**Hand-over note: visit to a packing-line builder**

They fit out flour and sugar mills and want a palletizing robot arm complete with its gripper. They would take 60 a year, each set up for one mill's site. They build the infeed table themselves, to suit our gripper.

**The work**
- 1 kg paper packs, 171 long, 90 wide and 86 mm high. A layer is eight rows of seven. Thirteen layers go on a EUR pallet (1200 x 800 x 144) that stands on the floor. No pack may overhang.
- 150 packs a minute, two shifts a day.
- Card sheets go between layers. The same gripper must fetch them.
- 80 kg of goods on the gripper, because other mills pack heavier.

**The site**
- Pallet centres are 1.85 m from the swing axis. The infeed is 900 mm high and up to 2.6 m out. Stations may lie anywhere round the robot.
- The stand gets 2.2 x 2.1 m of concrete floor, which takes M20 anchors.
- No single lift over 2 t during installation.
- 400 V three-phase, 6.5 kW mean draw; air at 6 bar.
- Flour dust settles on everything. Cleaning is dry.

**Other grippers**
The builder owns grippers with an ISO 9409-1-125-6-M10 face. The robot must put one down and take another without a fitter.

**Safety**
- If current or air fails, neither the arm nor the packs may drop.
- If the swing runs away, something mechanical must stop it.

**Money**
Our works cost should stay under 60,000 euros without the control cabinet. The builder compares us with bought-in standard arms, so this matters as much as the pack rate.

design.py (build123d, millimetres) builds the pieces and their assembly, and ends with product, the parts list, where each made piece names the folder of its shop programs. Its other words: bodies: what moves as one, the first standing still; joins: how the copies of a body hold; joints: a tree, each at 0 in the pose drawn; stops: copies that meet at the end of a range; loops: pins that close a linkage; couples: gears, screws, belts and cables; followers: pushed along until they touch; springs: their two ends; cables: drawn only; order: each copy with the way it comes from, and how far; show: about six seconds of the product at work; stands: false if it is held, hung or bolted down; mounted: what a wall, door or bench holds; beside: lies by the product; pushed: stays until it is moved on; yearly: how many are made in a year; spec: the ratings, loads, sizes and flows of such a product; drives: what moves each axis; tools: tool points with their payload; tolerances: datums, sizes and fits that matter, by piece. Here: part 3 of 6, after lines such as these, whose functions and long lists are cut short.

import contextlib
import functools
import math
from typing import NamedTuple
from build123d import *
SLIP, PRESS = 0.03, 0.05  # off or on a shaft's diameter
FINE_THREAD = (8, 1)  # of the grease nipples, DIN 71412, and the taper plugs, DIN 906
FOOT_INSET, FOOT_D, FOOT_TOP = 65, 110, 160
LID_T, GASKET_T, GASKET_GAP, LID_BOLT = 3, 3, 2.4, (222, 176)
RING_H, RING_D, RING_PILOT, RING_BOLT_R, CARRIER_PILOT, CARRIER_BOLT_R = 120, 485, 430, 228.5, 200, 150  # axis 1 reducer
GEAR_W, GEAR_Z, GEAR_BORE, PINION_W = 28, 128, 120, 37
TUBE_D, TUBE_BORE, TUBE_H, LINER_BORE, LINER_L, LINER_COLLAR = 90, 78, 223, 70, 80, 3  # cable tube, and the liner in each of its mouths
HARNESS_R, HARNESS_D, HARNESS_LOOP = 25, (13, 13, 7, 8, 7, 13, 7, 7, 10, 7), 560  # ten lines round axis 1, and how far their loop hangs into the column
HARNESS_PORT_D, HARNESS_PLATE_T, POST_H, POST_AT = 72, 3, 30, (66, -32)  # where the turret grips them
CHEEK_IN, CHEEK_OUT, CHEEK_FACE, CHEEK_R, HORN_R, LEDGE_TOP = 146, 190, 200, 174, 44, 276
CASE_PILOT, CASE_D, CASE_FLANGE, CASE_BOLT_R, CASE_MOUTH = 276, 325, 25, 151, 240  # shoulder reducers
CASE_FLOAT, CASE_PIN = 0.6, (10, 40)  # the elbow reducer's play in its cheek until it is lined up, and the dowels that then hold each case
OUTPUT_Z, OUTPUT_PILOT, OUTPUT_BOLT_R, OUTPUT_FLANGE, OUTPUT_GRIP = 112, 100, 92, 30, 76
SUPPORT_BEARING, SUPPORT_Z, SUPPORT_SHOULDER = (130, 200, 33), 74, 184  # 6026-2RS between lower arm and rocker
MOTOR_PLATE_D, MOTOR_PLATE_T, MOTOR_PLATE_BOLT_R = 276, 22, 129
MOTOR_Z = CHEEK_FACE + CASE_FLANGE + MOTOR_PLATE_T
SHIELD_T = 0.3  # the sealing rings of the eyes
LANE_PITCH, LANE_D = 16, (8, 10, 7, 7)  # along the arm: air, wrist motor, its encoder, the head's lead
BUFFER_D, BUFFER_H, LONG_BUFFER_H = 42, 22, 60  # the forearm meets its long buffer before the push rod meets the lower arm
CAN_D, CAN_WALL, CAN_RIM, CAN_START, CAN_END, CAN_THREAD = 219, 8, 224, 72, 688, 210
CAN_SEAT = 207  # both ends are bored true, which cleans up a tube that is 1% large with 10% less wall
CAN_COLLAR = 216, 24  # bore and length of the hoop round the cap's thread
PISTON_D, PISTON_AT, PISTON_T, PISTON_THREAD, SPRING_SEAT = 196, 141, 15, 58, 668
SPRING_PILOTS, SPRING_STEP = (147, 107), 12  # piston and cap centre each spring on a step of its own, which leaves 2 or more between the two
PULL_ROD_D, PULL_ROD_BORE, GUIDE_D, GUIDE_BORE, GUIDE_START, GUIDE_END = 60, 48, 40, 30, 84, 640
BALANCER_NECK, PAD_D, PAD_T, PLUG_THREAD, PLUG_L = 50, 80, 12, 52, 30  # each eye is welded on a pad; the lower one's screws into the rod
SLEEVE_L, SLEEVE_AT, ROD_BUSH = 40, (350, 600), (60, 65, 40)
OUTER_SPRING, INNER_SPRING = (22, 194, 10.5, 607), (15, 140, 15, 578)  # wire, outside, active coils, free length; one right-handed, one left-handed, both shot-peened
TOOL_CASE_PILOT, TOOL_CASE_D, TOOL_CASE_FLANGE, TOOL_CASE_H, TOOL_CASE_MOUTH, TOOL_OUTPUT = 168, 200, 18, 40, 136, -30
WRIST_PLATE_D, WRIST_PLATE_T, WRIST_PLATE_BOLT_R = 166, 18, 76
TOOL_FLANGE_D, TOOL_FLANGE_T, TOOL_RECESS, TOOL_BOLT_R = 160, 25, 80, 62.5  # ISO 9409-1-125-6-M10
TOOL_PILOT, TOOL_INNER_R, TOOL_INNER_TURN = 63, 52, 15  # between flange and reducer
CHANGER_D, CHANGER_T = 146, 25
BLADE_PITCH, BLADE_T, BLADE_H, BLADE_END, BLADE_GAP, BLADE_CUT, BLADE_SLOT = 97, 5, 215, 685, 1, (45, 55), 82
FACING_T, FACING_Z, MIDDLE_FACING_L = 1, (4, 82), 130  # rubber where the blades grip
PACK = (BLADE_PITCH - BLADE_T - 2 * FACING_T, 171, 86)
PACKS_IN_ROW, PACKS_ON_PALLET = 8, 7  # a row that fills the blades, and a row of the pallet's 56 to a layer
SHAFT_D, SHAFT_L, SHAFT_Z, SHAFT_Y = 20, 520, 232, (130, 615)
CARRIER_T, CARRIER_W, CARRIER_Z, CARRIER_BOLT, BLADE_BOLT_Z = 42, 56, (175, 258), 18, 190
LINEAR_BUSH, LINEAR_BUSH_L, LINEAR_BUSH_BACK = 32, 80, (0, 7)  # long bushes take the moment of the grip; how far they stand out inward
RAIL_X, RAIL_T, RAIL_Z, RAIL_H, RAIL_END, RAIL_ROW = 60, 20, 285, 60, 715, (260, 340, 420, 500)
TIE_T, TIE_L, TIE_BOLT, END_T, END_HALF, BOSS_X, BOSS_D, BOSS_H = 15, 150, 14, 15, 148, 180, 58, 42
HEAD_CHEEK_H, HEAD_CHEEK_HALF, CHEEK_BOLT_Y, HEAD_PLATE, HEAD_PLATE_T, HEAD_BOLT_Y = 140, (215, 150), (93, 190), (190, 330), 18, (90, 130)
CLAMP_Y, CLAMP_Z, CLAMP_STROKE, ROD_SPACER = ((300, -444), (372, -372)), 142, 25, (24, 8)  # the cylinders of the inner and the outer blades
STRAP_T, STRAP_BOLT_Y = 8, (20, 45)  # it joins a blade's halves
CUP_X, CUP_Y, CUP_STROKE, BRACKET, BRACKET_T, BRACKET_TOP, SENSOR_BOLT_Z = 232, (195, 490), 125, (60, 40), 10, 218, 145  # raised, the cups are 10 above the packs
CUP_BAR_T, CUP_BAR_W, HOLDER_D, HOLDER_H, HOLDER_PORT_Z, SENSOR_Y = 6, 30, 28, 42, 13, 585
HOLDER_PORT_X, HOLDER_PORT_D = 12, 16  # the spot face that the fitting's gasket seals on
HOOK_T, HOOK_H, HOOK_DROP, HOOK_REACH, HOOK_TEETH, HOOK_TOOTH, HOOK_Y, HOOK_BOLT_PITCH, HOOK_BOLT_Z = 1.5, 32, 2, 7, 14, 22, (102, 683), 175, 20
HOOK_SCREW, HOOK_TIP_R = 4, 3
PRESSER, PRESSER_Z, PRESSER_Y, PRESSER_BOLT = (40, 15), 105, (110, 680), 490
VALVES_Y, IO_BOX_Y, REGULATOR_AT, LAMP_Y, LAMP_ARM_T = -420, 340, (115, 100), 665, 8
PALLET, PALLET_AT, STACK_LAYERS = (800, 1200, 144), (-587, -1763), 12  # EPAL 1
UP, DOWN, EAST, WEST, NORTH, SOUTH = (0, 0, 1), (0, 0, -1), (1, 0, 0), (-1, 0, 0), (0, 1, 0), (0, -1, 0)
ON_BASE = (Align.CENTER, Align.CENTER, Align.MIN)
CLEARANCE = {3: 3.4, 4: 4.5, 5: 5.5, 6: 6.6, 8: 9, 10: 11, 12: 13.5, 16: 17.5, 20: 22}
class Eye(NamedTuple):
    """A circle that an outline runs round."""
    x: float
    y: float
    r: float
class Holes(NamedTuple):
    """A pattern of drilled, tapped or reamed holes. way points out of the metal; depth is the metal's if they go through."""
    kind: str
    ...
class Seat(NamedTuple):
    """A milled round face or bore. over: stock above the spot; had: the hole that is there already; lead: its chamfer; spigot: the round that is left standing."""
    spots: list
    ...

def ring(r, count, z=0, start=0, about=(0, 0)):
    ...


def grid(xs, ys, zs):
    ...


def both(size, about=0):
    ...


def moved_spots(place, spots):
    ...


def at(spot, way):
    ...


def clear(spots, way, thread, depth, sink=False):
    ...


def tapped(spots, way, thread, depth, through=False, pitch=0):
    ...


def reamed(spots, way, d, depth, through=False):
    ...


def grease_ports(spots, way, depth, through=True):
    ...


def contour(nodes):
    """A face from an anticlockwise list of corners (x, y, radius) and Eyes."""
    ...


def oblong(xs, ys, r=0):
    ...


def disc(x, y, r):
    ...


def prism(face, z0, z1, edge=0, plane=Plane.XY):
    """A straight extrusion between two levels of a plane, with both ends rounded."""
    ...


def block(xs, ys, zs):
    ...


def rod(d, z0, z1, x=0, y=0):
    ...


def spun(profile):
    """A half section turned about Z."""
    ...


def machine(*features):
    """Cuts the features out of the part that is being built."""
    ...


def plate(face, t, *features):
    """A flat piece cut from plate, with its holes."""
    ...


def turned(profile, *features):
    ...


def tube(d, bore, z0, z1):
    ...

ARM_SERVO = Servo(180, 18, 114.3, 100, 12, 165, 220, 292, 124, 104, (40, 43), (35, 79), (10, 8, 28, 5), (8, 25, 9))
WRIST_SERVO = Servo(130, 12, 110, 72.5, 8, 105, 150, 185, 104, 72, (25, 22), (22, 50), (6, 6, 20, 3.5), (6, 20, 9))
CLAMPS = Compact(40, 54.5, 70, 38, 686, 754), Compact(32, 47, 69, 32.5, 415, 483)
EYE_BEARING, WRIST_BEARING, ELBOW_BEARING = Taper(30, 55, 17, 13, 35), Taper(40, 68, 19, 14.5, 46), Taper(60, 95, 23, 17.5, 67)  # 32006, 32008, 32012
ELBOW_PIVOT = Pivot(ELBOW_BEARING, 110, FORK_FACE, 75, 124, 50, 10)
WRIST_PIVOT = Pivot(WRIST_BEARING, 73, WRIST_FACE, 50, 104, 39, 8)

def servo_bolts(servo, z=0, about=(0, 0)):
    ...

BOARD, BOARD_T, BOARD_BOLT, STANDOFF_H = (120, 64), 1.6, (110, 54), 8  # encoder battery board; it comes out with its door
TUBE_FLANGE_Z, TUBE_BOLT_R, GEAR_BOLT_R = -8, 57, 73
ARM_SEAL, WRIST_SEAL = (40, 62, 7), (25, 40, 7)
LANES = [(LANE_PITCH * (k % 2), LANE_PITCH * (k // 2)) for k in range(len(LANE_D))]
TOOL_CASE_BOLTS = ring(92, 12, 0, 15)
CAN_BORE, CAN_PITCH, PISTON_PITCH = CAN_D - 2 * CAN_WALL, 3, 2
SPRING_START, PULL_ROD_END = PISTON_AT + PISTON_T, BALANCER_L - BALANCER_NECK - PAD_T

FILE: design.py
PISTON_END = SPRING_START + 2 * SPRING_STEP
SPRING_ENDS = {"Inner spring": (SPRING_START + SPRING_STEP, SPRING_SEAT - SPRING_STEP), "Outer spring": (SPRING_START, SPRING_SEAT)}
CAN_THREAD_Z, PISTON_THREAD_Z = (SPRING_SEAT - 3, CAN_END - 5), (SPRING_START - 1, PISTON_END - 5)
PLUG_THREAD_Z = PULL_ROD_END - PLUG_L - 1, PULL_ROD_END - 5
CAN_CORE = CAN_THREAD / 2 - 0.55 * CAN_PITCH
COLLAR_AT, COLLAR_SEAT = CAN_END - CAN_COLLAR[1], CAN_COLLAR[0] - 0.12
COLLAR = [(CAN_COLLAR[0] / 2, COLLAR_AT, 0.5), (CAN_RIM / 2, COLLAR_AT, 1), (CAN_RIM / 2, CAN_END, 0.5), (CAN_COLLAR[0] / 2, CAN_END)]
CAN = [(CAN_SEAT / 2, CAN_START, 0.5), (CAN_D / 2, CAN_START), (CAN_D / 2, COLLAR_AT), (COLLAR_SEAT / 2, COLLAR_AT), (COLLAR_SEAT / 2, CAN_END, 0.5),
       (CAN_THREAD / 2 + 0.25, CAN_END), (CAN_THREAD / 2 + 0.25, CAN_THREAD_Z[1]), (CAN_THREAD / 2, CAN_THREAD_Z[1]),
       (CAN_THREAD / 2, CAN_THREAD_Z[0]), (CAN_CORE, CAN_THREAD_Z[0]), (CAN_CORE, CAN_THREAD_Z[0] - 6), (CAN_BORE / 2, CAN_THREAD_Z[0] - 10), (CAN_BORE / 2, GUIDE_START + 6), (CAN_SEAT / 2, GUIDE_START + 2)]
CAN_HEAD = [(0, BALANCER_NECK), (PAD_D / 2, BALANCER_NECK, 1), (PAD_D / 2, BALANCER_NECK + PAD_T), (CAN_RIM / 2, BALANCER_NECK + PAD_T, 3), (CAN_RIM / 2, CAN_START), (CAN_SEAT / 2 - 0.15, CAN_START),
            (CAN_SEAT / 2 - 0.15, GUIDE_START, 1), (GUIDE_BORE / 2 - 0.1, GUIDE_START), (GUIDE_BORE / 2 - 0.1, GUIDE_START + 14, 1), (0, GUIDE_START + 14)]
CAN_END_TOP = CAN_END + 12
BUSH_AT = CAN_END_TOP - 3 - ROD_BUSH[2]


def spring_steps(seat, way):
    """From the outer spring's seat up to the end of the inner spring's pilot."""
    return [corner for k, d in enumerate(SPRING_PILOTS) for corner in ((d / 2, seat + way * k * SPRING_STEP), (d / 2, seat + way * (k + 1) * SPRING_STEP, 2))]


CAN_CAP = [(ROD_BUSH[1] / 2, SPRING_SEAT - 2 * SPRING_STEP, 1), *reversed(spring_steps(SPRING_SEAT, -1)), (CAN_THREAD / 2, SPRING_SEAT, 1.5), (CAN_THREAD / 2, CAN_END), (CAN_RIM / 2, CAN_END),
           (CAN_RIM / 2, CAN_END_TOP, 3), (PULL_ROD_D / 2 + 1, CAN_END_TOP), (PULL_ROD_D / 2 + 1, CAN_END_TOP - 3), (ROD_BUSH[1] / 2, CAN_END_TOP - 3)]
CAN_CAP_HOLES = Holes("drill", ring(75, 2, CAN_END_TOP), UP, 10, 12)  # for a pin spanner
PISTON = [(PULL_ROD_BORE / 2 + 1, PISTON_AT, 1), (PISTON_D / 2, PISTON_AT, 2), (PISTON_D / 2, SPRING_START, 0.5), *spring_steps(SPRING_START, 1),
          (PISTON_THREAD / 2 + 0.25, PISTON_END), (PISTON_THREAD / 2 + 0.25, PISTON_THREAD_Z[1]), (PISTON_THREAD / 2, PISTON_THREAD_Z[1]), (PISTON_THREAD / 2, PISTON_THREAD_Z[0]),
          (PISTON_THREAD / 2 - 1.1, PISTON_THREAD_Z[0]), (PISTON_THREAD / 2 - 1.1, PISTON_THREAD_Z[0] - 5), (PULL_ROD_BORE / 2 + 1, PISTON_THREAD_Z[0] - 5)]
PULL_ROD = [(PULL_ROD_BORE / 2, SPRING_START + 2), (PISTON_THREAD / 2, SPRING_START + 2, 1.5), (PISTON_THREAD / 2, PISTON_END), (PULL_ROD_D / 2 - 0.03, PISTON_END), (PULL_ROD_D / 2 - 0.03, PULL_ROD_END),
            (PLUG_THREAD / 2 + 0.25, PULL_ROD_END), (PLUG_THREAD / 2 + 0.25, PLUG_THREAD_Z[1]), (PLUG_THREAD / 2, PLUG_THREAD_Z[1]), (PLUG_THREAD / 2, PLUG_THREAD_Z[0]),
            (PLUG_THREAD / 2 - 1.1, PLUG_THREAD_Z[0]), (PLUG_THREAD / 2 - 1.1, PLUG_THREAD_Z[0] - 5), (PULL_ROD_BORE / 2, PLUG_THREAD_Z[0] - 5)]
ROD_PLUG = [(0, -PLUG_L), (PLUG_THREAD / 2, -PLUG_L, 1.5), (PLUG_THREAD / 2, 0), (PAD_D / 2, 0, 1), (PAD_D / 2, PAD_T, 1), (0, PAD_T)]
GUIDE_SLEEVE = [(GUIDE_D / 2 + 0.03, 0, 0.5), (PULL_ROD_BORE / 2 - 0.15, 0, 1), (PULL_ROD_BORE / 2 - 0.15, SLEEVE_L, 1), (GUIDE_D / 2 + 0.03, SLEEVE_L, 0.5)]


def make_balancer_can():
    return turned(CAN)


def make_can_collar():
    return turned(COLLAR)


def make_can_head():
    return turned(CAN_HEAD)


def make_can_cap():
    return turned(CAN_CAP, CAN_CAP_HOLES)


def make_piston():
    return turned(PISTON)


def make_pull_rod():
    return turned(PULL_ROD)


def make_rod_plug():
    return turned(ROD_PLUG)


def make_guide_tube():
    return tube(GUIDE_D, GUIDE_BORE, GUIDE_START, GUIDE_END)

def make_guide_sleeve():
    return turned(GUIDE_SLEEVE)


def make_outer_spring():
    return tube(OUTER_SPRING[1], OUTER_SPRING[1] - 2 * OUTER_SPRING[0], 0, SPRING_SEAT - SPRING_START)


def make_inner_spring():
    return tube(INNER_SPRING[1], INNER_SPRING[1] - 2 * INNER_SPRING[0], 0, SPRING_SEAT - SPRING_START - 2 * SPRING_STEP)


# ================================================================ head: frame
def mirrored(sizes):
    return [side * size for size in sizes for side in (-1, 1)]


RAIL_IN, TIE_Z, HANGER_X = RAIL_X - RAIL_T / 2, RAIL_Z - TIE_T, -(BLADE_T + CARRIER_T) / 2
NOSE_THREAD, ROD_THREAD, PORT_THREAD = (22, 1.5), (10, 1.25), (9.73, 0.907)  # ISO 6432 cylinder 25, ports G1/8
CUP_THREAD, SENSOR_THREAD = (13.16, 1.337), (30, 1.5)  # G1/4, M30 sensor
END_BOLT_Z, LAMP_BOLT = both(15, RAIL_H / 2), 12
RAIL_HOLES = [clear(grid(mirrored(CHEEK_BOLT_Y), [0], [RAIL_T / 2]), SOUTH, 8, RAIL_H),
              tapped(grid([y for mid in mirrored(SHAFT_Y) for y in both(TIE_BOLT, mid)], [0], [RAIL_T / 2]), SOUTH, 8, 18),
              tapped(grid(both(LAMP_BOLT, LAMP_Y), [0], [RAIL_T / 2]), SOUTH, 6, 12), tapped(grid(mirrored(RAIL_ROW), [RAIL_H], [RAIL_T / 2]), NORTH, 6, 12),
              *(tapped(grid([side * RAIL_END], END_BOLT_Z, [RAIL_T / 2]), (side, 0, 0), 8, 18) for side in (1, -1))]
TIE_HOLES = [clear(grid(both(RAIL_X), both(TIE_BOLT), [0]), DOWN, 8, TIE_T), clear(grid([HANGER_X], both(CARRIER_BOLT), [TIE_T]), UP, 8, TIE_T)]
END_HOLES = [clear(grid(both(RAIL_X), END_BOLT_Z, [END_T]), UP, 8, END_T), tapped(grid(both(BOSS_X), [RAIL_H], [END_T / 2]), NORTH, 8, RAIL_H - BOSS_H, True)]
BOSS_FLOOR = 28
PARKING_BOSS = [(20, 0, 3), (BOSS_D / 2, 0, 1), (BOSS_D / 2, BOSS_H, 1), (CLEARANCE[8] / 2, BOSS_H), (CLEARANCE[8] / 2, BOSS_FLOOR), (20, BOSS_FLOOR)]
REGULATOR_BOLTS = grid(both(30, REGULATOR_AT[0]), [REGULATOR_AT[1]], [RAIL_T])
HEAD_CHEEK_HOLES = [tapped(grid(mirrored(CHEEK_BOLT_Y), [0], [RAIL_T / 2]), SOUTH, 8, 22), tapped(grid(mirrored(HEAD_BOLT_Y), [HEAD_CHEEK_H], [RAIL_T / 2]), NORTH, 8, 16),
                    tapped(REGULATOR_BOLTS, UP, 6, RAIL_T, True)]
HEAD_PLATE_HOLES = [clear(grid(both(RAIL_X), mirrored(HEAD_BOLT_Y), [HEAD_PLATE_T]), UP, 8, HEAD_PLATE_T), tapped(ring(TOOL_BOLT_R, 6, HEAD_PLATE_T, 30), UP, 10, HEAD_PLATE_T, True),
                    Seat([(0, 0, HEAD_PLATE_T)], UP, TOOL_RECESS, HEAD_PLATE_T + 0.8, lead=1, fit=True), reamed([(TOOL_BOLT_R, 0, HEAD_PLATE_T)], UP, 10, 11)]
CARRIER_THREADS = tapped(grid(both(CARRIER_BOLT), [BLADE_BOLT_Z], [CARRIER_T]), UP, 6, 13)
CARRIER_HOLES = [CARRIER_THREADS, reamed([(0, SHAFT_Z, CARRIER_T)], UP, LINEAR_BUSH, CARRIER_T, True)]
HANGER_HOLES = [CARRIER_THREADS, reamed([(0, SHAFT_Z, CARRIER_T)], UP, SHAFT_D, CARRIER_T, True), tapped(grid(both(CARRIER_BOLT), [TIE_Z], [CARRIER_T / 2]), NORTH, 8, 17),
                tapped([(CARRIER_W / 2, SHAFT_Z, CARRIER_T / 2)], EAST, 8, (CARRIER_W - SHAFT_D) / 2, True)]
LAMP_THREAD = tapped([(CUP_X, 0, LAMP_ARM_T)], UP, NOSE_THREAD[0], LAMP_ARM_T, True, NOSE_THREAD[1])


def make_head_rail():
    return plate(oblong(both(RAIL_END), (0, RAIL_H)), RAIL_T, *RAIL_HOLES)


def make_cross_tie():
    return plate(oblong(both(TIE_L / 2), both(CARRIER_W / 2)), TIE_T, *TIE_HOLES)


def end_plate_face():
    half = [(END_HALF, 0, 3), (END_HALF, BOSS_H, 2), (BOSS_X + 15, BOSS_H), (BOSS_X + 15, RAIL_H, 3)]
    return contour(half + [(-x, *rest) for x, *rest in reversed(half)])


def make_end_plate():
    return plate(end_plate_face(), END_T, *END_HOLES)


def make_parking_boss():
    return turned(PARKING_BOSS)


def head_cheek_face():
    low, high = HEAD_CHEEK_HALF
    return contour([(-low, 0), (low, 0), (low, 20, 10), (high, HEAD_CHEEK_H), (-high, HEAD_CHEEK_H), (-low, 20, 10)])


def make_head_cheek():
    return plate(head_cheek_face(), RAIL_T, *HEAD_CHEEK_HOLES)


def head_plate_face():
    return oblong(both(HEAD_PLATE[0] / 2), both(HEAD_PLATE[1] / 2), 15)


def make_head_plate():
    return plate(head_plate_face(), HEAD_PLATE_T, *HEAD_PLATE_HOLES)


def make_shaft_hanger():
    return plate(oblong(both(CARRIER_W / 2), (CARRIER_Z[0], TIE_Z)), CARRIER_T, *HANGER_HOLES)


def make_blade_carrier():
    return plate(oblong(both(CARRIER_W / 2), CARRIER_Z), CARRIER_T, *CARRIER_HOLES)


def lamp_arm_face():
    return contour([(RAIL_IN, -22, 4), Eye(CUP_X, 0, 22), (RAIL_IN, 22, 4)]) - [disc(RAIL_X, y, CLEARANCE[6] / 2) for y in both(LAMP_BOLT)]


def make_lamp_arm():
    return plate(lamp_arm_face(), LAMP_ARM_T, LAMP_THREAD)


# ================================================================ head: blades and cup bars
def pairs(middles, z):
    return grid([y for mid in middles for y in both(CARRIER_BOLT, mid)], [z], [0])


HOOK_MID, HOOK_L, PRESSER_MID, PRESSER_L = sum(HOOK_Y) / 2, HOOK_Y[1] - HOOK_Y[0], sum(PRESSER_Y) / 2, PRESSER_Y[1] - PRESSER_Y[0]
HOOK_BOLTS = grid([(k - 1.5) * HOOK_BOLT_PITCH for k in range(4)], [HOOK_BOLT_Z], [HOOK_T])
HOOK_TOOTH_X = [(k / (HOOK_TEETH - 1) - 0.5) * (HOOK_L - HOOK_TOOTH) for k in range(HOOK_TEETH)]
HOOK_ROOT = 2  # the strip's edge between the teeth
STRAP_BOLTS = grid(mirrored(STRAP_BOLT_Y), [BLADE_BOLT_Z], [STRAP_T])
BLADE_THREADS = tapped([(HOOK_MID + x, y, BLADE_T) for x, y, _ in HOOK_BOLTS], UP, HOOK_SCREW, BLADE_T, True)
PRESSER_THREADS = tapped(grid(both(PRESSER_BOLT / 2), [0], [PRESSER[0]]), UP, 6, 13)
STRAP_THREADS = tapped(STRAP_BOLTS, UP, 6, STRAP_T, True)
CYLINDER_NOSE, CYLINDER_ROD, CYLINDER_BACK, THIN_NUT = 22, (28, 50), 64, 5  # from the shoulder of an ISO 6432 cylinder 25
CLAMP_ROD_D, CLAMP_ROD_OUT = 12, 7  # ISO 21287, bores 32 and 40
CLAMP_OUT = [BLADE_PITCH - BLADE_T - ROD_SPACER[1] - clamp.length - CLAMP_ROD_OUT for clamp in CLAMPS]  # stroke in hand when the blades lie on the packs
ROD_SPACER_RING = [(CLEARANCE[8] / 2, 0, 0.3), (ROD_SPACER[0] / 2, 0, 0.5), (ROD_SPACER[0] / 2, ROD_SPACER[1], 0.5), (CLEARANCE[8] / 2, ROD_SPACER[1], 0.3)]
BLADE_FACE = 2 * BLADE_PITCH + BLADE_T / 2
BRACKET_DROP = BRACKET_TOP - BLADE_BOLT_Z
BRACKET_SECTION = [(0, 0), (0, -BRACKET[1]), (BRACKET_T, -BRACKET[1]), (BRACKET_T, -BRACKET_T), (BRACKET[0], -BRACKET_T), (BRACKET[0], 0)]
BRACKET_THREADS = tapped(grid([0], both(CARRIER_BOLT), [-BRACKET_DROP]), WEST, 6, BRACKET_T, True)
CUP_BRACKET_HOLES, SENSOR_BRACKET_HOLES = ([BRACKET_THREADS, tapped([(CUP_X - BLADE_FACE, 0, 0)], UP, d, BRACKET_T, True, lead)] for d, lead in (NOSE_THREAD, SENSOR_THREAD))
CUP_BAR_Z = BRACKET_TOP - CYLINDER_ROD[0] - THIN_NUT - CUP_BAR_T
CUP_HOLDER = [(0, 0), (HOLDER_D / 2, 0, 1), (HOLDER_D / 2, HOLDER_H, 1), (0, HOLDER_H)]
CUP_HOLDER_THREADS = [tapped([(0, 0, HOLDER_H)], UP, ROD_THREAD[0], 13, pitch=ROD_THREAD[1]), tapped([(0, 0, 0)], DOWN, CUP_THREAD[0], 11.6, pitch=CUP_THREAD[1]),
                      tapped([(HOLDER_PORT_X, 0, HOLDER_PORT_Z)], EAST, 5, 8, True)]
CUP_PORT_FACE = Seat(CUP_HOLDER_THREADS[2].spots, EAST, HOLDER_PORT_D, over=HOLDER_D / 2 - HOLDER_PORT_X)


def clamp_bolts(clamp, y=0, z=0):
    return grid(both(clamp.bolt / 2, y), both(clamp.bolt / 2, z), [0])


def blade_blank(bolts, rods):
    """Half a blade, with its slot, and holes for carriers, strap, presser bar, further bolts and cylinder rods."""
    slot = [(15, 0), (15, 90, 8), (4, 101, 8), (4, 165, 3)]
    edge = [*((BLADE_SLOT - w, *rest) for w, *rest in slot), *((BLADE_SLOT + w, *rest) for w, *rest in reversed(slot))]
    outline = contour([(BLADE_GAP, 0), *edge, (BLADE_END, 0, 3), (BLADE_END, BLADE_H - BLADE_CUT[1], 6), (BLADE_END - BLADE_CUT[0], BLADE_H, 6), (BLADE_GAP, BLADE_H)])
    bolts = [*pairs(SHAFT_Y, BLADE_BOLT_Z), *grid(STRAP_BOLT_Y, [BLADE_BOLT_Z], [0]), *grid(both(PRESSER_BOLT / 2, PRESSER_MID), [PRESSER_Z], [0]), *bolts]
    return outline - [disc(x, y, CLEARANCE[6] / 2) for x, y, _ in bolts] - [disc(y, CLAMP_Z, CLEARANCE[8] / 2) for y in rods]


def blade_face():
    """The middle and the inner blades carry the next blade's cylinders"""
    return blade_blank([s for clamp, ys in zip(CLAMPS, CLAMP_Y) for y in set(map(abs, ys)) for s in clamp_bolts(clamp, y, CLAMP_Z)], map(abs, CLAMP_Y[0]))


def outer_blade_face():
    return blade_blank([*pairs(CUP_Y, BLADE_BOLT_Z), *pairs([SENSOR_Y], SENSOR_BOLT_Z)], CLAMP_Y[1][:1])


def make_blade():
    return plate(blade_face(), BLADE_T)


def make_outer_blade():
    return plate(outer_blade_face(), BLADE_T, BLADE_THREADS)


def blade_facing_face():
    return oblong(both(HOOK_L / 2), FACING_Z, 3)


def middle_facing_face():
    return oblong(both(MIDDLE_FACING_L / 2), FACING_Z, 3)


def make_blade_facing():
    return plate(blade_facing_face(), FACING_T)


def make_middle_facing():
    return plate(middle_facing_face(), FACING_T)


def make_hook_strip():
    tip = -BLADE_T - HOOK_REACH
    tooth = contour([(HOOK_ROOT, 0), (HOOK_ROOT, HOOK_T), (-HOOK_DROP - HOOK_T, HOOK_T, 2 * HOOK_T), (-HOOK_DROP - HOOK_T, tip), (-HOOK_DROP, tip), (-HOOK_DROP, 0, HOOK_T)])
    rounded = prism(tooth, *both(HOOK_TOOTH / 2), plane=Plane.YZ) & prism(oblong(both(HOOK_TOOTH / 2), (tip, BLADE_T), HOOK_TIP_R), -HOOK_H, HOOK_H, plane=Plane.XZ)
    with BuildPart() as strip:
        extrude(oblong(both(HOOK_L / 2), (HOOK_ROOT, HOOK_H)) - [disc(x, y, CLEARANCE[HOOK_SCREW] / 2) for x, y, _ in HOOK_BOLTS], amount=HOOK_T, dir=UP)
        add([Pos(x, 0, 0) * rounded for x in HOOK_TOOTH_X])
    return strip.part


def make_presser_bar():
    """It keeps the packs from riding up between the blades."""
    return plate(oblong(both(PRESSER_L / 2), both(PRESSER[1] / 2)), PRESSER[0], PRESSER_THREADS)


def tie_strap_face():
    return oblong(both(STRAP_BOLT_Y[1] + 10), both(12, BLADE_BOLT_Z), 4)


def make_tie_strap():
    return plate(tie_strap_face(), STRAP_T, STRAP_THREADS)


def make_rod_spacer():
    return turned(ROD_SPACER_RING)


def bracket(holes):
    with BuildPart() as angle:
        add(prism(contour(BRACKET_SECTION), *both(CARRIER_W / 2), plane=Plane.XZ))
        machine(*holes)
    return angle.part


def make_cup_bracket():
    return bracket(CUP_BRACKET_HOLES)


def make_sensor_bracket():
    return bracket(SENSOR_BRACKET_HOLES)


def cup_bar_face():
    return oblong(both(CUP_BAR_W / 2), (CUP_Y[0] - 30, CUP_Y[1] + 30), 6) - [disc(0, y, CLEARANCE[10] / 2) for y in CUP_Y]


def make_cup_bar():
    return plate(cup_bar_face(), CUP_BAR_T)


def make_cup_holder():
    return turned(CUP_HOLDER, CUP_PORT_FACE, *CUP_HOLDER_THREADS)


# ================================================================ bought: fasteners
CAP, BUTTON, SUNK, HEX, SET = "ISO4762", "ISO7380", "ISO10642", "ISO4017", "ISO4026"
CAP_HEAD = {3: 5.5, 6: 10, 8: 13, 10: 16, 12: 18, 16: 24}
KEY_SIZE = {3: 2.5, 4: 2.5, 6: 4, 8: 5, 10: 8, 12: 8, 16: 14}
NUTS = {6: (10, 5.2), 10: (16, THIN_NUT), 20: (30, 18), 24: (36, 21.5)}  # across flats, high
WASHERS = {16: (17, 30, 3), 20: (21, 37, 3)}  # bore, outside, thick


def hexagon(flats, z0, z1):
    return prism(Face(Wire.make_polygon(ring(flats / math.sqrt(3), 6))), z0, z1)


def make_screw(standard, d, length):
    r = d / 2
    head = {CAP: lambda: [(r, 0), (CAP_HEAD[d] / 2, 0), (CAP_HEAD[d] / 2, d, 0.1 * d), (0, d)], SET: lambda: [(r, 0), (0, 0)], HEX: lambda: [(r, 0), (0, 0)],
            BUTTON: lambda: [(r, 0), (0.875 * d, 0), (0.875 * d, 0.1 * d), (0.7 * d, 0.35 * d), (0.4 * d, 0.55 * d), (0, 0.55 * d)], SUNK: lambda: [(r, -0.62 * d), (1.12 * d, 0), (0, 0)]}[standard]()
    top = head[-1][1]
    with BuildPart() as screw:
        add(spun([(0, -length), (r, -length, 0.6), *head]))
        if standard == HEX:
            add(hexagon(NUTS[d][0], 0, 0.625 * d))
        else:
            add(hexagon(r if standard == SET else KEY_SIZE[d], top - 0.4 * d, top), mode=Mode.SUBTRACT)
    return screw.part


def make_nut(d):
    with BuildPart() as nut:
        add(hexagon(NUTS[d][0], 0, NUTS[d][1]))
        Hole(d / 2)
    return nut.part


def make_washer(size):
    bore, d, t = WASHERS[size]
    return tube(d, bore, 0, t)


def make_dowel(d, length):
    return turned([(0, 0), (d / 2, 0, d / 10), (d / 2, length, d / 10), (0, length)])


def make_standoff():
    with BuildPart() as standoff:
        add(hexagon(5.5, 0, STANDOFF_H))
        Hole(1.5)
    return standoff.part


def make_harness_post():
    with BuildPart() as post:
        add(hexagon(10, 0, POST_H))
        add(spun([(0, -10), (3, -10, 0.6), (3, 0), (0, 0)]))
        add(rod(6, POST_H - 14, POST_H), mode=Mode.SUBTRACT)
    return post.part


def make_hole_plug():
    return turned([(0, -8), (5, -8, 1), (5, 0), (0, 0)])


TAPER_PLUG_L, TAPER_PLUG_PROUD, LIFT_PLUG_L, NIPPLE_THREAD_L = 8, 1, 14, 5.5


def make_taper_plug():
    """Its thread tapers 1 to 16."""
    r, slope = FINE_THREAD[0] / 2, TAPER_PLUG_L / 64
    with BuildPart() as plug:
        add(spun([(0, -TAPER_PLUG_L), (r - slope, -TAPER_PLUG_L, 0.6), (r + slope, 0, 0.6), (0, 0)]))
        add(hexagon(4, -4, 0), mode=Mode.SUBTRACT)
    return plug.part


def make_thread_plug():
    with BuildPart() as plug:
        add(spun([(0, -LIFT_PLUG_L), (10, -LIFT_PLUG_L, 1.5), (10, 0), (13, 0), (13, 2, 1), (0, 2)]))
        add(hexagon(8, -6, 2), mode=Mode.SUBTRACT)
    return plug.part


def key_shape(servo):
    """The key of a motor's shaft, in the motor's frame."""
    width, height, length, sunk = servo.key
    mid = -(servo.neck[1] + servo.shaft[1]) / 2
    with BuildPart() as key:
        with BuildSketch(Plane.YZ.offset(servo.shaft[0] / 2 - sunk)), Locations((0, mid)):
            SlotOverall(length, width, rotation=90)
        extrude(amount=height)
    return key.part


def make_key(servo):
    return key_shape(servo)


def make_grease_nipple():
    with BuildPart() as nipple:
        add(spun([(0, -NIPPLE_THREAD_L), (4, -NIPPLE_THREAD_L, 0.6), (4, 0), (3, 0), (3, 3), (2.45, 4.4), (2.45, 5.8), (3.25, 6.8), (3.25, 7.9), (1.6, 10.5), (0, 10.5)]))
        with BuildSketch():
            RegularPolygon(4.5, 6, major_radius=False, rotation=30)
        extrude(amount=3)
        add([rod(2.5, -NIPPLE_THREAD_L, 3), rod(2, 10, 11)], mode=Mode.SUBTRACT)
        with Locations((0, 0, 9.6)):
            Sphere(0.9)  # the ball that closes it
    return nipple.part


def make_levelling_foot():
    return turned([(0, 0), (FOOT_D / 2, 0), (FOOT_D / 2, 10, 2), (20, 26), (20, 38), (12, 38), (12, FOOT_TOP, 1.5), (0, FOOT_TOP)])


def make_buffer(height):
    return turned([(0, -10), (5, -10, 0.6), (5, 0), (BUFFER_D / 2, 0), (BUFFER_D / 2, height, 2), (0, height)])


# ================================================================ bought: bearings and seals
ELBOW_SEAL, NOSE_SEAL = ((pivot.step, pivot.bearing.d, pivot.seal_t) for pivot in (ELBOW_PIVOT, WRIST_PIVOT))


def raceway(bearing, z):
    return (bearing.d + 0.2 * bearing.bore) / 2.4 - 0.19 * (bearing.d - bearing.bore) + 0.28 * z + 1


def make_cup(bearing):
    return turned([(raceway(bearing, 0), 0), (bearing.d / 2, 0, 1), (bearing.d / 2, bearing.cup), (raceway(bearing, bearing.cup), bearing.cup)])


def make_cone(bearing):
    """Inner ring, rollers and cage."""
    r, rib, low, high = bearing.bore / 2, 0.6 * bearing.bore + 1, 1.5, bearing.width - 2
    return turned([(r, 0), (rib - 1, 0), (rib - 1, low), (raceway(bearing, low) - 0.03, low), (raceway(bearing, high) - 0.03, high), (rib + 1, high), (rib + 1, bearing.width), (r, bearing.width, 1)])


def support_race(gap):
    """Where the balls, the cage and the seals of the ball bearing end."""
    r, width = SUPPORT_SHOULDER / 2 - 4 + gap, SUPPORT_BEARING[2]
    return [(r, 9 - gap), (r + 4, 9 - gap), (r + 4, width - 9 + gap), (r, width - 9 + gap)]


def make_support_inner():
    (bore, _, width), race = SUPPORT_BEARING, support_race(0)
    return turned([(bore / 2, 0, 1), (bore / 2 + 10, 0), (bore / 2 + 10, 1), (race[0][0], 1), *race, (race[0][0], width - 1), (bore / 2 + 10, width - 1), (bore / 2 + 10, width), (bore / 2, width, 1)])


def make_support_outer():
    (_, d, width), race = SUPPORT_BEARING, support_race(0.05)
    return turned([(race[0][0], 0), (d / 2, 0, 1), (d / 2, width, 1), (race[0][0], width), *reversed(race)])


def make_sealing_ring():
    """It is clamped on the cone's back; its rim runs on the cup's face, and its bore clears the pin's fillet."""
    r, rim, low = EYE_BEARING.bore / 2 + 0.9, EYE_BEARING.d / 2 - 0.6, EYE_BEARING.cup - EYE_BEARING.width + 0.05
    return turned([(r, 0), (rim - SHIELD_T, 0), (rim - SHIELD_T, low), (rim, low), (rim, SHIELD_T), (r, SHIELD_T)])


def make_seal(bore, d, t):
    """Its open side, at Z 0, faces the grease."""
    return turned([(bore / 2, 1), (bore / 2 + 2, 1), (bore / 2 + 2, t - 2), (d / 2 - 2, t - 2), (d / 2 - 2, 0), (d / 2, 0, 0.5), (d / 2, t), (bore / 2 + 1, t), (bore / 2, 3)])


def make_guide_shaft():
    r = (SHAFT_D - 0.02) / 2
    return turned([(0, -SHAFT_L / 2), (r, -SHAFT_L / 2, 1), (r, SHAFT_L / 2, 1), (0, SHAFT_L / 2)])


def make_bush(bore, d, length):
    return turned([(bore / 2, 0), (d / 2, 0, 0.5), (d / 2, length, 0.5), (bore / 2, length)])


# ================================================================ bought: servo motors, shaft toward -Z, sockets toward +X, the wrist motor's toward +Z
PILOT_H, REAR_SHAFT, SOCKET_H = 3.2, 24, 8
POWER_PLUG, WRIST_POWER_PLUG, SIGNAL_PLUG = (36, 42, 44), (23, 29, 46), (20, 26, 46)  # thread, barrel, length


def servo_section(servo, notched):
    corner = servo.bolt_r / math.sqrt(2) - servo.bolt
    square = oblong(both(servo.width / 2), both(servo.width / 2)) & disc(0, 0, servo.bolt_r + 1.2 * servo.bolt)
    notch = oblong((corner, servo.width), (corner, servo.width), servo.bolt)
    return square - [Rot(0, 0, 90 * k) * notch for k in range(4)] if notched else square


def socket(spots, way, plug):
    return tapped(spots, way, plug[0], 10, pitch=1)


POWER_SOCKET = socket([(ARM_SERVO.width / 2 + SOCKET_H, 0, ARM_SERVO.stator - 24)], EAST, POWER_PLUG)
SIGNAL_SOCKET = socket([(ARM_SERVO.cap / 2 + SOCKET_H, 0, ARM_SERVO.length - 24)], EAST, SIGNAL_PLUG)
WRIST_SOCKETS = [socket([(0, y, WRIST_SERVO.length)], UP, plug) for y, plug in zip(both(22), (WRIST_POWER_PLUG, SIGNAL_PLUG))]


def make_stator(servo):
    with BuildPart() as stator:
        extrude(servo_section(servo, False), amount=servo.flange, dir=UP)
        extrude(servo_section(servo, True), amount=servo.stator, dir=UP)
        add(rod(servo.pilot - SLIP, -PILOT_H, 0))
        add([rod(servo.neck[0] + 0.1, -PILOT_H, 24), rod(servo.rotor + 2, 24, servo.stator)], mode=Mode.SUBTRACT)
        machine(clear(servo_bolts(servo, servo.flange), UP, servo.bolt, servo.flange))
        if servo is ARM_SERVO:
            add(at(POWER_SOCKET.spots[0], WEST) * rod(POWER_PLUG[1] + 4, 0, SOCKET_H))
            machine(POWER_SOCKET, Seat([(0, 0, -PILOT_H)], DOWN, *ARM_SEAL[1:]))
    return stator.part


def shaft_thread(servo):
    return tapped([(0, 0, -servo.shaft[1])], DOWN, servo.end_screw[0], 18)


def make_rotor(servo):
    (neck, neck_l), (shaft, shaft_l), end = servo.neck, servo.shaft, servo.stator - 0.1
    with BuildPart() as rotor:
        add(spun([(0, -shaft_l), (shaft / 2, -shaft_l, 1), (shaft / 2, -neck_l), (neck / 2, -neck_l, 1), (neck / 2, 24.1), (servo.rotor / 2, 24.1), (servo.rotor / 2, end), (REAR_SHAFT / 2, end),
                  (REAR_SHAFT / 2, servo.brake + 10), (0, servo.brake + 10)]))
        add(key_shape(servo), mode=Mode.SUBTRACT)
        machine(shaft_thread(servo))
    return rotor.part


def make_brake(servo):
    with BuildPart() as brake:
        add(prism(servo_section(servo, True), servo.stator, servo.brake, 2))
        Hole(REAR_SHAFT / 2 + 0.05)
    return brake.part


def make_encoder(servo):
    with BuildPart() as cap:
        add(spun([(REAR_SHAFT / 2 + 0.05, servo.brake), (servo.cap / 2, servo.brake), (servo.cap / 2, servo.length, 6), (0, servo.length), (0, servo.brake + 11), (REAR_SHAFT / 2 + 0.05, servo.brake + 11)]))
        if servo is ARM_SERVO:
            add(at(SIGNAL_SOCKET.spots[0], WEST) * rod(SIGNAL_PLUG[1] + 4, 0, 2 * SOCKET_H))
        machine(*([SIGNAL_SOCKET] if servo is ARM_SERVO else WRIST_SOCKETS))
    return cap.part


def plug_profile(thread, d, length):
    return [(0, -8), (thread / 2, -8, 0.6), (thread / 2, 0), (d / 2, 0), (d / 2, 16, 1), (d / 2 - 3, 16), (d / 2 - 3, length, 3), (0, length)]


def make_plug(sizes):
    return turned(plug_profile(*sizes))


PLUG_ELBOW = (28, 46)  # height and reach of an angled plug's outlet


def make_angled_plug(sizes):
    with BuildPart() as plug:
        add(spun(plug_profile(*sizes)))
        add(at((0, 0, PLUG_ELBOW[0]), EAST) * spun([(0, 0), (13, 0), (13, PLUG_ELBOW[1], 3), (0, PLUG_ELBOW[1])]))
    return plug.part


# ================================================================ bought: cycloidal reducers
RING_FLANGE_Z, RING_CARRIER_H, SLEEVE_Z = 85, 104, 40
SWING_CARRIER_THREADS = [tapped(ring(CARRIER_BOLT_R, 12), DOWN, 16, 29), tapped(ring(TUBE_BOLT_R, 4, TUBE_FLANGE_Z, 45), DOWN, 6, 13)]
SWING_INPUT_THREADS = tapped(ring(GEAR_BOLT_R, 6, GEAR_Z), UP, 8, 15)
SWING_CASE_HOLES = clear(ring(RING_BOLT_R, 16, RING_FLANGE_Z), DOWN, 12, RING_H - RING_FLANGE_Z)
CASE_TOP, CARRIER_TOP = CHEEK_FACE + CASE_FLANGE, 206
ARM_CASE_HOLES = clear(ring(CASE_BOLT_R, 16, CASE_TOP, 11.25), UP, 12, CASE_FLANGE)
ARM_CASE_PINS = reamed(ring(CASE_BOLT_R, 2, CASE_TOP), UP, CASE_PIN[0], CASE_FLANGE, True)  # delivered as pilot holes, and reamed together with the cheek
ARM_CASE_THREADS = tapped(ring(MOTOR_PLATE_BOLT_R, 8, CASE_TOP, 22.5), UP, 8, 20)
ARM_CARRIER_HOLES = clear(ring(OUTPUT_BOLT_R, 12, OUTPUT_Z + OUTPUT_GRIP, 15), UP, 16, OUTPUT_GRIP)
TOOL_CASE_HOLES = clear(moved_spots(Pos(0, 0, -TOOL_CASE_FLANGE), TOOL_CASE_BOLTS), DOWN, 8, TOOL_CASE_FLANGE)
TOOL_CASE_THREADS = tapped(ring(WRIST_PLATE_BOLT_R, 4, TOOL_CASE_H), UP, 6, 14)
TOOL_CASE_GREASE = [grease_ports([(0, side * TOOL_CASE_D / 2, -TOOL_CASE_FLANGE / 2)], (0, side, 0), 22, False) for side in (1, -1)]  # fill and drain
TOOL_CARRIER_THREADS = tapped(ring(TOOL_INNER_R, 6, TOOL_OUTPUT, TOOL_INNER_TURN), DOWN, 10, 18)
WRIST_MOTOR_Z = TOOL_CASE_H + WRIST_PLATE_T


def make_swing_reducer_carrier():
    pilot, bore = (CARRIER_PILOT - SLIP) / 2, (TUBE_D + SLIP) / 2
    return turned([(bore, TUBE_FLANGE_Z, 1), (pilot, TUBE_FLANGE_Z, 1), (pilot, 0), (180, 0), (180, 30), (190, 30), (190, 90), (180, 90), (180, RING_CARRIER_H), (76, RING_CARRIER_H),
                   (76, 96), (65, 96), (65, SLEEVE_Z), (bore, SLEEVE_Z)], *SWING_CARRIER_THREADS)


def make_swing_reducer_case():
    r = (RING_PILOT - SLIP) / 2
    return turned([(180.05, 12), (r, 12, 2), (r, RING_FLANGE_Z), (RING_D / 2, RING_FLANGE_Z, 1), (RING_D / 2, RING_H, 1), (r, RING_H), (r, RING_H + 8, 1), (195, RING_H + 8), (195, 111),
                   (65, 111), (65, RING_CARRIER_H + 1), (180.05, RING_CARRIER_H + 1), (180.05, 90.05), (190.05, 90.05), (190.05, 29.95), (180.05, 29.95)], SWING_CASE_HOLES)


def make_swing_reducer_input():
    pilot = (GEAR_BORE - SLIP) / 2
    return turned([(48, SLEEVE_Z + 0.05), (64.95, SLEEVE_Z + 0.05), (64.95, 97), (75, 97), (75, RING_CARRIER_H + 0.95), (64.95, RING_CARRIER_H + 0.95), (64.95, 111.05), (84, 111.05), (84, GEAR_Z),
                   (pilot, GEAR_Z), (pilot, GEAR_Z + 10, 1), (48, GEAR_Z + 10)], SWING_INPUT_THREADS)


def make_arm_reducer_case():
    r = (CASE_PILOT - SLIP) / 2
    return turned([(112.05, 130), (r, 130, 2), (r, CHEEK_FACE), (CASE_D / 2, CHEEK_FACE, 1), (CASE_D / 2, CASE_TOP, 1), (CASE_MOUTH / 2, CASE_TOP, 1), (CASE_MOUTH / 2, CARRIER_TOP), (112.05, CARRIER_TOP),
                   (112.05, 185.05), (120.05, 185.05), (120.05, 144.95), (112.05, 144.95)], ARM_CASE_HOLES, ARM_CASE_PINS, ARM_CASE_THREADS)


def make_arm_reducer_carrier():
    pilot = (OUTPUT_PILOT - SLIP) / 2
    return turned([(0, OUTPUT_Z - 8), (pilot, OUTPUT_Z - 8, 1), (pilot, OUTPUT_Z), (118, OUTPUT_Z, 1), (118, 128), (112, 128), (112, 145), (120, 145), (120, 185), (112, 185), (112, CARRIER_TOP),
                   (29, CARRIER_TOP), (29, 150), (0, 150)], ARM_CARRIER_HOLES, Seat(ARM_CARRIER_HOLES.spots, UP, 26, over=20))


def input_gear(servo, motor_z, d, z0):
    """The reducer's input gear, keyed on the motor's shaft."""
    top, (width, height, _, sunk) = motor_z - servo.neck[1] - 2, servo.key
    floor, (screw, _, grip) = motor_z - servo.shaft[1], servo.end_screw
    with BuildPart() as gear:
        add(spun([(screw, z0), (d / 2, z0, 1), (d / 2, top, 1), (servo.shaft[0] / 2, top, 0.5), (servo.shaft[0] / 2, floor), (CLEARANCE[screw] / 2, floor), (CLEARANCE[screw] / 2, floor - grip),
                  (screw, floor - grip)]))
        add(block((0, servo.shaft[0] / 2 - sunk + height + 0.3), both(width / 2), (floor, top)), mode=Mode.SUBTRACT)
    return gear.part


def make_arm_reducer_input():
    return input_gear(ARM_SERVO, MOTOR_Z, 57.9, 150.5)


def make_tool_reducer_case():
    r = (TOOL_CASE_PILOT - SLIP) / 2
    return turned([(60.05, -TOOL_CASE_FLANGE), (TOOL_CASE_D / 2, -TOOL_CASE_FLANGE, 1), (TOOL_CASE_D / 2, 0), (r, 0), (r, TOOL_CASE_H, 1), (TOOL_CASE_MOUTH / 2, TOOL_CASE_H, 1), (TOOL_CASE_MOUTH / 2, 30),
                   (60.05, 30), (60.05, 20.05), (68.05, 20.05), (68.05, -10.05), (60.05, -10.05)], TOOL_CASE_HOLES, TOOL_CASE_THREADS, *TOOL_CASE_GREASE)


def make_tool_reducer_carrier():
    pilot, lip = (TOOL_PILOT - SLIP) / 2, -TOOL_CASE_FLANGE - 1
    return turned([(0, TOOL_OUTPUT - 5), (pilot, TOOL_OUTPUT - 5, 1), (pilot, TOOL_OUTPUT), (66, TOOL_OUTPUT, 1), (66, lip), (60, lip), (60, -10), (68, -10), (68, 20), (60, 20), (60, 30), (19, 30),
                   (19, -10), (0, -10)], TOOL_CARRIER_THREADS)


def make_tool_reducer_input():
    return input_gear(WRIST_SERVO, WRIST_MOTOR_Z, 37.9, -9.5)


# ================================================================ bought: head units, connectors and sensors
CHANGER_GRIP, LOCK_D, LOCK_H = 14, 60, 18
DRIVE_PINS, DRIVE_PIN_D, DRIVE_PIN_H = ring(46, 2), 12, 10  # they carry the torque between the halves
MODULE_W, MODULE_REACH = 60, 103  # the changer's couplings for air and leads
CHANGER_HOLES = clear(ring(TOOL_BOLT_R, 6, CHANGER_GRIP, 30), UP, 10, CHANGER_GRIP)
HEAD_BOX_T, HEAD_BOX_BOLTS = 6, grid(both(RAIL_X), both(80), [6])
VALVES_H, IO_BOX_H = 48, 46


def changer_half(lock, side):
    """Spigot down, locking face up; a slot takes the dowel."""
    pilot = (TOOL_RECESS - SLIP) / 2
    with BuildPart() as half:
        add(spun([(0, -5), (pilot, -5, 1), (pilot, 0), (CHANGER_D / 2, 0, 1), (CHANGER_D / 2, CHANGER_T, 1), *lock]))
        add(prism(oblong(both(MODULE_W / 2), sorted((side * LOCK_D, side * MODULE_REACH)), 4), 2, CHANGER_T))
        machine(CHANGER_HOLES, Seat(CHANGER_HOLES.spots, UP, 17, over=CHANGER_T))
        with BuildSketch(), Locations((TOOL_BOLT_R, 0)):
            SlotOverall(12, 10 + SLIP)
        extrude(amount=11, mode=Mode.SUBTRACT)
    return half.part


def make_changer_master():
    with BuildPart() as master:
        add(changer_half([(LOCK_D / 2, CHANGER_T), (LOCK_D / 2, CHANGER_T + LOCK_H, 3), (0, CHANGER_T + LOCK_H)], 1))
        add([rod(DRIVE_PIN_D - SLIP, CHANGER_T, CHANGER_T + DRIVE_PIN_H, x, y) for x, y, _ in DRIVE_PINS])
    return master.part

def make_changer_tool_side():
    with BuildPart() as tool_side:
        add(changer_half([(LOCK_D / 2, CHANGER_T, 1), (LOCK_D / 2, CHANGER_T - LOCK_H - 1), (0, CHANGER_T - LOCK_H - 1)], -1))
        add([rod(DRIVE_PIN_D, CHANGER_T - DRIVE_PIN_H - 1, CHANGER_T, x, y) for x, y, _ in DRIVE_PINS], mode=Mode.SUBTRACT)
    return tool_side.part


CUP_CYLINDER_END = -CYLINDER_BACK - CUP_STROKE
BARREL_D, BAND_Z, BAND_W = 30, CUP_CYLINDER_END + 22, 12  # the band switch sits by the raised piston
CUP_PORTS = tapped(grid([0], [BARREL_D / 2], (-8.5, CUP_CYLINDER_END + 8.5)), NORTH, PORT_THREAD[0], 5, pitch=PORT_THREAD[1])


def make_cup_cylinder():
    back, r = CUP_CYLINDER_END, BARREL_D / 2
    seam = lambda z: [(r, z - 0.5), (r - 0.5, z), (r, z + 0.5)]
    with BuildPart() as body:
        add(spun([(0, back), (r, back, 0.5), *seam(back + 17), *seam(-17), (r, 0, 0.5), (11, 0), (11, CYLINDER_NOSE, 0.9),
                  (5.1, CYLINDER_NOSE), (5.1, -17), (12.5, -17), (12.5, back + 17), (0, back + 17)]))
        add([at(port, NORTH) * rod(PORT_THREAD[0], -5, 0) for port in CUP_PORTS.spots], mode=Mode.SUBTRACT)
    return body.part


def make_cup_cylinder_rod():
    low = CUP_CYLINDER_END + 17
    return turned([(0, low), (12.45, low), (12.45, -17 - CUP_STROKE), (5, -17 - CUP_STROKE), (5, CYLINDER_ROD[1], 0.75), (0, CYLINDER_ROD[1])])


def make_band_switch():
    with BuildPart() as switch:
        add(tube(BARREL_D + 2.4, BARREL_D, 0, BAND_W))
        add(block(both(4), (-BARREL_D / 2 - 9, -BARREL_D / 2 - 0.1), (0, 2 * BAND_W)))
    return switch.part


CLAMP_CAP, GROOVE, GROOVE_SENSOR_L = 14, (5, 6), 45  # a compact cylinder's end covers, and its sensor groove


def clamp_ports(clamp):
    """At the back and at the rod's end."""
    return tapped([(0, clamp.width / 2, z) for z in (8.2, clamp.length - 8.2)], NORTH, PORT_THREAD[0], 5, pitch=PORT_THREAD[1])


def clamp_threads(clamp):
    return tapped(clamp_bolts(clamp), DOWN, 6, 12)


def clamp_rod_thread(clamp):
    return tapped([(0, 0, clamp.length + CLAMP_ROD_OUT)], UP, 8, 14)


def make_clamp_cylinder(clamp):
    half = clamp.width / 2
    with BuildPart() as body:
        extrude(oblong(both(half), both(half), 6), amount=clamp.length, dir=UP)
        add([rod(clamp.bore, CLAMP_CAP, clamp.length - CLAMP_CAP), rod(CLAMP_ROD_D + 0.1, CLAMP_CAP, clamp.length)], mode=Mode.SUBTRACT)
        add(block((half - GROOVE[1], half), both(GROOVE[0] / 2, clamp.bolt / 4), (0, clamp.length)), mode=Mode.SUBTRACT)
        add([at(port, NORTH) * rod(PORT_THREAD[0], -5, 0) for port in clamp_ports(clamp).spots], mode=Mode.SUBTRACT)
        machine(clamp_threads(clamp))
    return body.part


def make_clamp_rod(clamp):
    r, top, end = clamp.bore / 2 - 0.05, clamp.length - CLAMP_CAP - CLAMP_STROKE, clamp.length + CLAMP_ROD_OUT
    return turned([(0, CLAMP_CAP), (r, CLAMP_CAP), (r, top), (CLAMP_ROD_D / 2, top), (CLAMP_ROD_D / 2, end, 0.5), (0, end)], clamp_rod_thread(clamp))


def make_groove_sensor():
    with BuildPart() as sensor:
        Box(GROOVE[1], GROOVE[0], GROOVE_SENSOR_L, align=ON_BASE)
    return sensor.part


TUBE, FITTING_H, CHECK_VALVE_H = 6, 10, 30  # air tube; height of a fitting's passage


def make_push_in(thread, arms, height=18):
    """An elbow toward +X with one arm, a tee with two."""
    back = -16 if arms == 2 else -1
    with BuildPart() as fitting:
        add(spun([(0, -4.5), (thread / 2, -4.5, 0.4), (thread / 2, 0), (6, 0), (6, height, 1), (0, height)]))
        add(at((0, 0, FITTING_H), EAST) * rod(11, back, 16))
        add(at((0, 0, FITTING_H), EAST) * rod(TUBE + 0.2, back, 16), mode=Mode.SUBTRACT)
        add(rod(thread / 2, -4.5, FITTING_H), mode=Mode.SUBTRACT)
    return fitting.part


def make_check_valve():
    """Its inlet is a tee along X, and its pilot port points up."""
    with BuildPart() as valve:
        add(make_push_in(PORT_THREAD[0], 2, CHECK_VALVE_H))
        add(rod(TUBE + 0.2, CHECK_VALVE_H - 12, CHECK_VALVE_H), mode=Mode.SUBTRACT)
    return valve.part


def make_cup_fitting():
    with BuildPart() as fitting:
        add(spun([(3, -14), (7, -14), (7, 0), (CUP_THREAD[0] / 2, 0), (CUP_THREAD[0] / 2, 9.5, 0.8), (3, 9.5)]))
        add(hexagon(17, -6, 0))
        Hole(3)
    return fitting.part


def make_suction_cup():
    return turned([(7, -6), (7, -14), (9, -17), (20, -24), (11, -31), (23.5, -43), (25, -43), (25, -41.5), (14.5, -31), (23.5, -24), (12, -15), (12, -6)])


def head_box(bodies):
    with BuildPart() as box:
        extrude(oblong(both(RAIL_X + RAIL_T / 2), both(92), 6), amount=HEAD_BOX_T, dir=UP)
        add(bodies)
        machine(clear(HEAD_BOX_BOLTS, UP, 6, HEAD_BOX_T))
    return box.part


def make_valve_island():
    valves = [prism(oblong(both(66), both(7.5, y), 2), HEAD_BOX_T, VALVES_H) for y in range(-60, 25, 17)]
    return head_box([*valves, prism(oblong(both(66), (30, 68), 4), HEAD_BOX_T, VALVES_H + 8)])


IO_PORTS = grid((-40, 0, 40), (-48, -16, 16, 48), [IO_BOX_H])


def make_io_box():
    return head_box([prism(oblong(both(64), both(68), 8), HEAD_BOX_T, IO_BOX_H - 8), *(rod(16, 10, z, x, y) for x, y, z in IO_PORTS)])


def make_regulator():
    """Its bracket lies on z = 0; the bowl hangs toward -Y."""
    with BuildPart() as regulator:
        extrude(oblong(both(40), both(14), 4), amount=HEAD_BOX_T, dir=UP)
        add(prism(oblong(both(22), both(20), 4), 0, 50))
        add(at((0, 0, 27), NORTH) * spun([(0, -76), (12, -76, 3), (20, -62), (20, 0), (15, 0), (15, 36, 2), (0, 36)]))
        machine(clear(grid(both(30), [0], [HEAD_BOX_T]), UP, 6, HEAD_BOX_T))
    return regulator.part


SENSOR_SPAN = (-31, 114)


def make_height_sensor():
    with BuildPart() as sensor:
        add(spun([(0, SENSOR_SPAN[0]), (SENSOR_THREAD[0] / 2, SENSOR_SPAN[0], 2), (SENSOR_THREAD[0] / 2, SENSOR_SPAN[1], 3), (0, SENSOR_SPAN[1])]))
        add(hexagon(36, 0, 5))
    return sensor.part


def make_lamp():
    with BuildPart() as lamp:
        add(spun([(0, -12), (NOSE_THREAD[0] / 2, -12, 1), (NOSE_THREAD[0] / 2, 0), (15, 0), (15, 40), (0, 40)]))
        with Locations((0, 0, 60)):
            Sphere(28)
    return lamp.part


SWITCH_FOOT = 6


def make_zone_switch():
    with BuildPart() as switch:
        extrude(oblong(both(17), both(22), 3), amount=SWITCH_FOOT, dir=UP)
        add(prism(oblong(both(17), both(8), 3), 0, 66))
        machine(clear(grid([0], both(14), [SWITCH_FOOT]), UP, 6, SWITCH_FOOT))
    return switch.part


def make_panel_socket(hole):
    """A flanged socket, without the lock nut that goes behind the lid."""
    r = hole / 2 - 0.25
    return turned([(0, -LID_T - 22), (r, -LID_T - 22, 1), (r, 0), (r + 5, 0), (r + 5, 4), (r, 4), (r, 26, 1), (r - 3, 26), (r - 3, 10), (0, 10)])


def make_lock_nut(hole):
    with BuildPart() as nut:
        add(hexagon(hole + 5.5, 0, 6))
        Hole(hole / 2 - 0.25)
    return nut.part


EARTH_LUG_T, EARTH_LUG_L, TOOTHED_WASHER = 1.7, 18, (11, 6.4, 0.7)  # DIN 6798 A 6.4


def make_earth_lug():
    with BuildPart() as lug:
        extrude(contour([Eye(0, 0, 5), (10, -2.5), (10, 2.5)]), amount=EARTH_LUG_T, dir=UP)
        Hole(3.2)
        add(at((0, 0, 2.75), EAST) * tube(5.5, 3.8, 9.5, EARTH_LUG_L))
    return lug.part


def make_toothed_washer():
    return tube(*TOOTHED_WASHER[:2], 0, TOOTHED_WASHER[2])


DECK_LANES = [(a - LANE_PITCH / 2, LANE_PITCH / 2 - b, d) for (a, b), d in zip(LANES, LANE_D)] + [(22, 0, HARNESS_D[2])]  # the last is the swing encoder's


def make_grommet(hole, cables, sheet=0):
    """It grips its cables; in a sheet it has a second lip."""
    r = hole / 2 + 0.25
    lip = [(r + 1.5, -sheet - 4), (r + 1.5, -sheet), (r, -sheet)] if sheet else []
    with BuildPart() as grommet:
        add(spun([(0, -14), (r, -14, 1.5), *lip, (r, 0), (r + 5, 0), (r + 5, 4, 1.5), (0, 4)]))
        add([rod(d, -14, 4, x, y) for x, y, d in cables], mode=Mode.SUBTRACT)
    return grommet.part


GLAND_H = 19


def make_cable_gland():
    with BuildPart() as gland:
        add(spun([(0, -8), (6, -8, 0.8), (6, 0), (7, 0), (7, GLAND_H, 2), (0, GLAND_H)]))
        add(hexagon(15, 0, 4))
        Hole(2.7)
    return gland.part


HOSE_PLUG_L = 95


def make_hose_plug():
    return turned([(0, -14), (16, -14, 1), (16, 0), (24, 0), (24, 30, 2), (20, 30), (20, 66), (13, HOSE_PLUG_L), (0, HOSE_PLUG_L)])


def make_air_fitting():
    with BuildPart() as fitting:
        add(spun([(4, -14), (8, -14, 1), (8, 0), (9, 0), (9, 20, 1), (4, 20)]))
        add(hexagon(24, 0, 8))
        Hole(4)
    return fitting.part


# ================================================================ what the robot works on
def make_pack_row():
    with BuildPart() as row:
        with GridLocations(0, PACK[1], 1, PACKS_IN_ROW):
            add(prism(oblong(both(PACK[1] / 2 + 0.5), (0, PACK[2]), 12), *both(PACK[0] / 2), plane=Plane.YZ))
    return row.part


def make_pallet():
    w, l, h = PALLET
    with BuildPart() as pallet:
        for x, board in ((50 - w / 2, 100), (0, 145), (w / 2 - 50, 100)):
            add(block(both(board / 2, x), both(l / 2), (0, 22)))
            add([block(both(board / 2, x), both(72.5, y), (22, h - 44)) for y in (72.5 - l / 2, 0, l / 2 - 72.5)])
        add([block(both(w / 2), both(72.5, y), (h - 44, h - 22)) for y in (72.5 - l / 2, 0, l / 2 - 72.5)])
        add([block(both(board / 2, x), both(l / 2), (h - 22, h)) for x, board in ((0, 145), *((x, 100) for x in both(164)), *((x, 145) for x in both(w / 2 - 72.5)))])
    return pallet.part
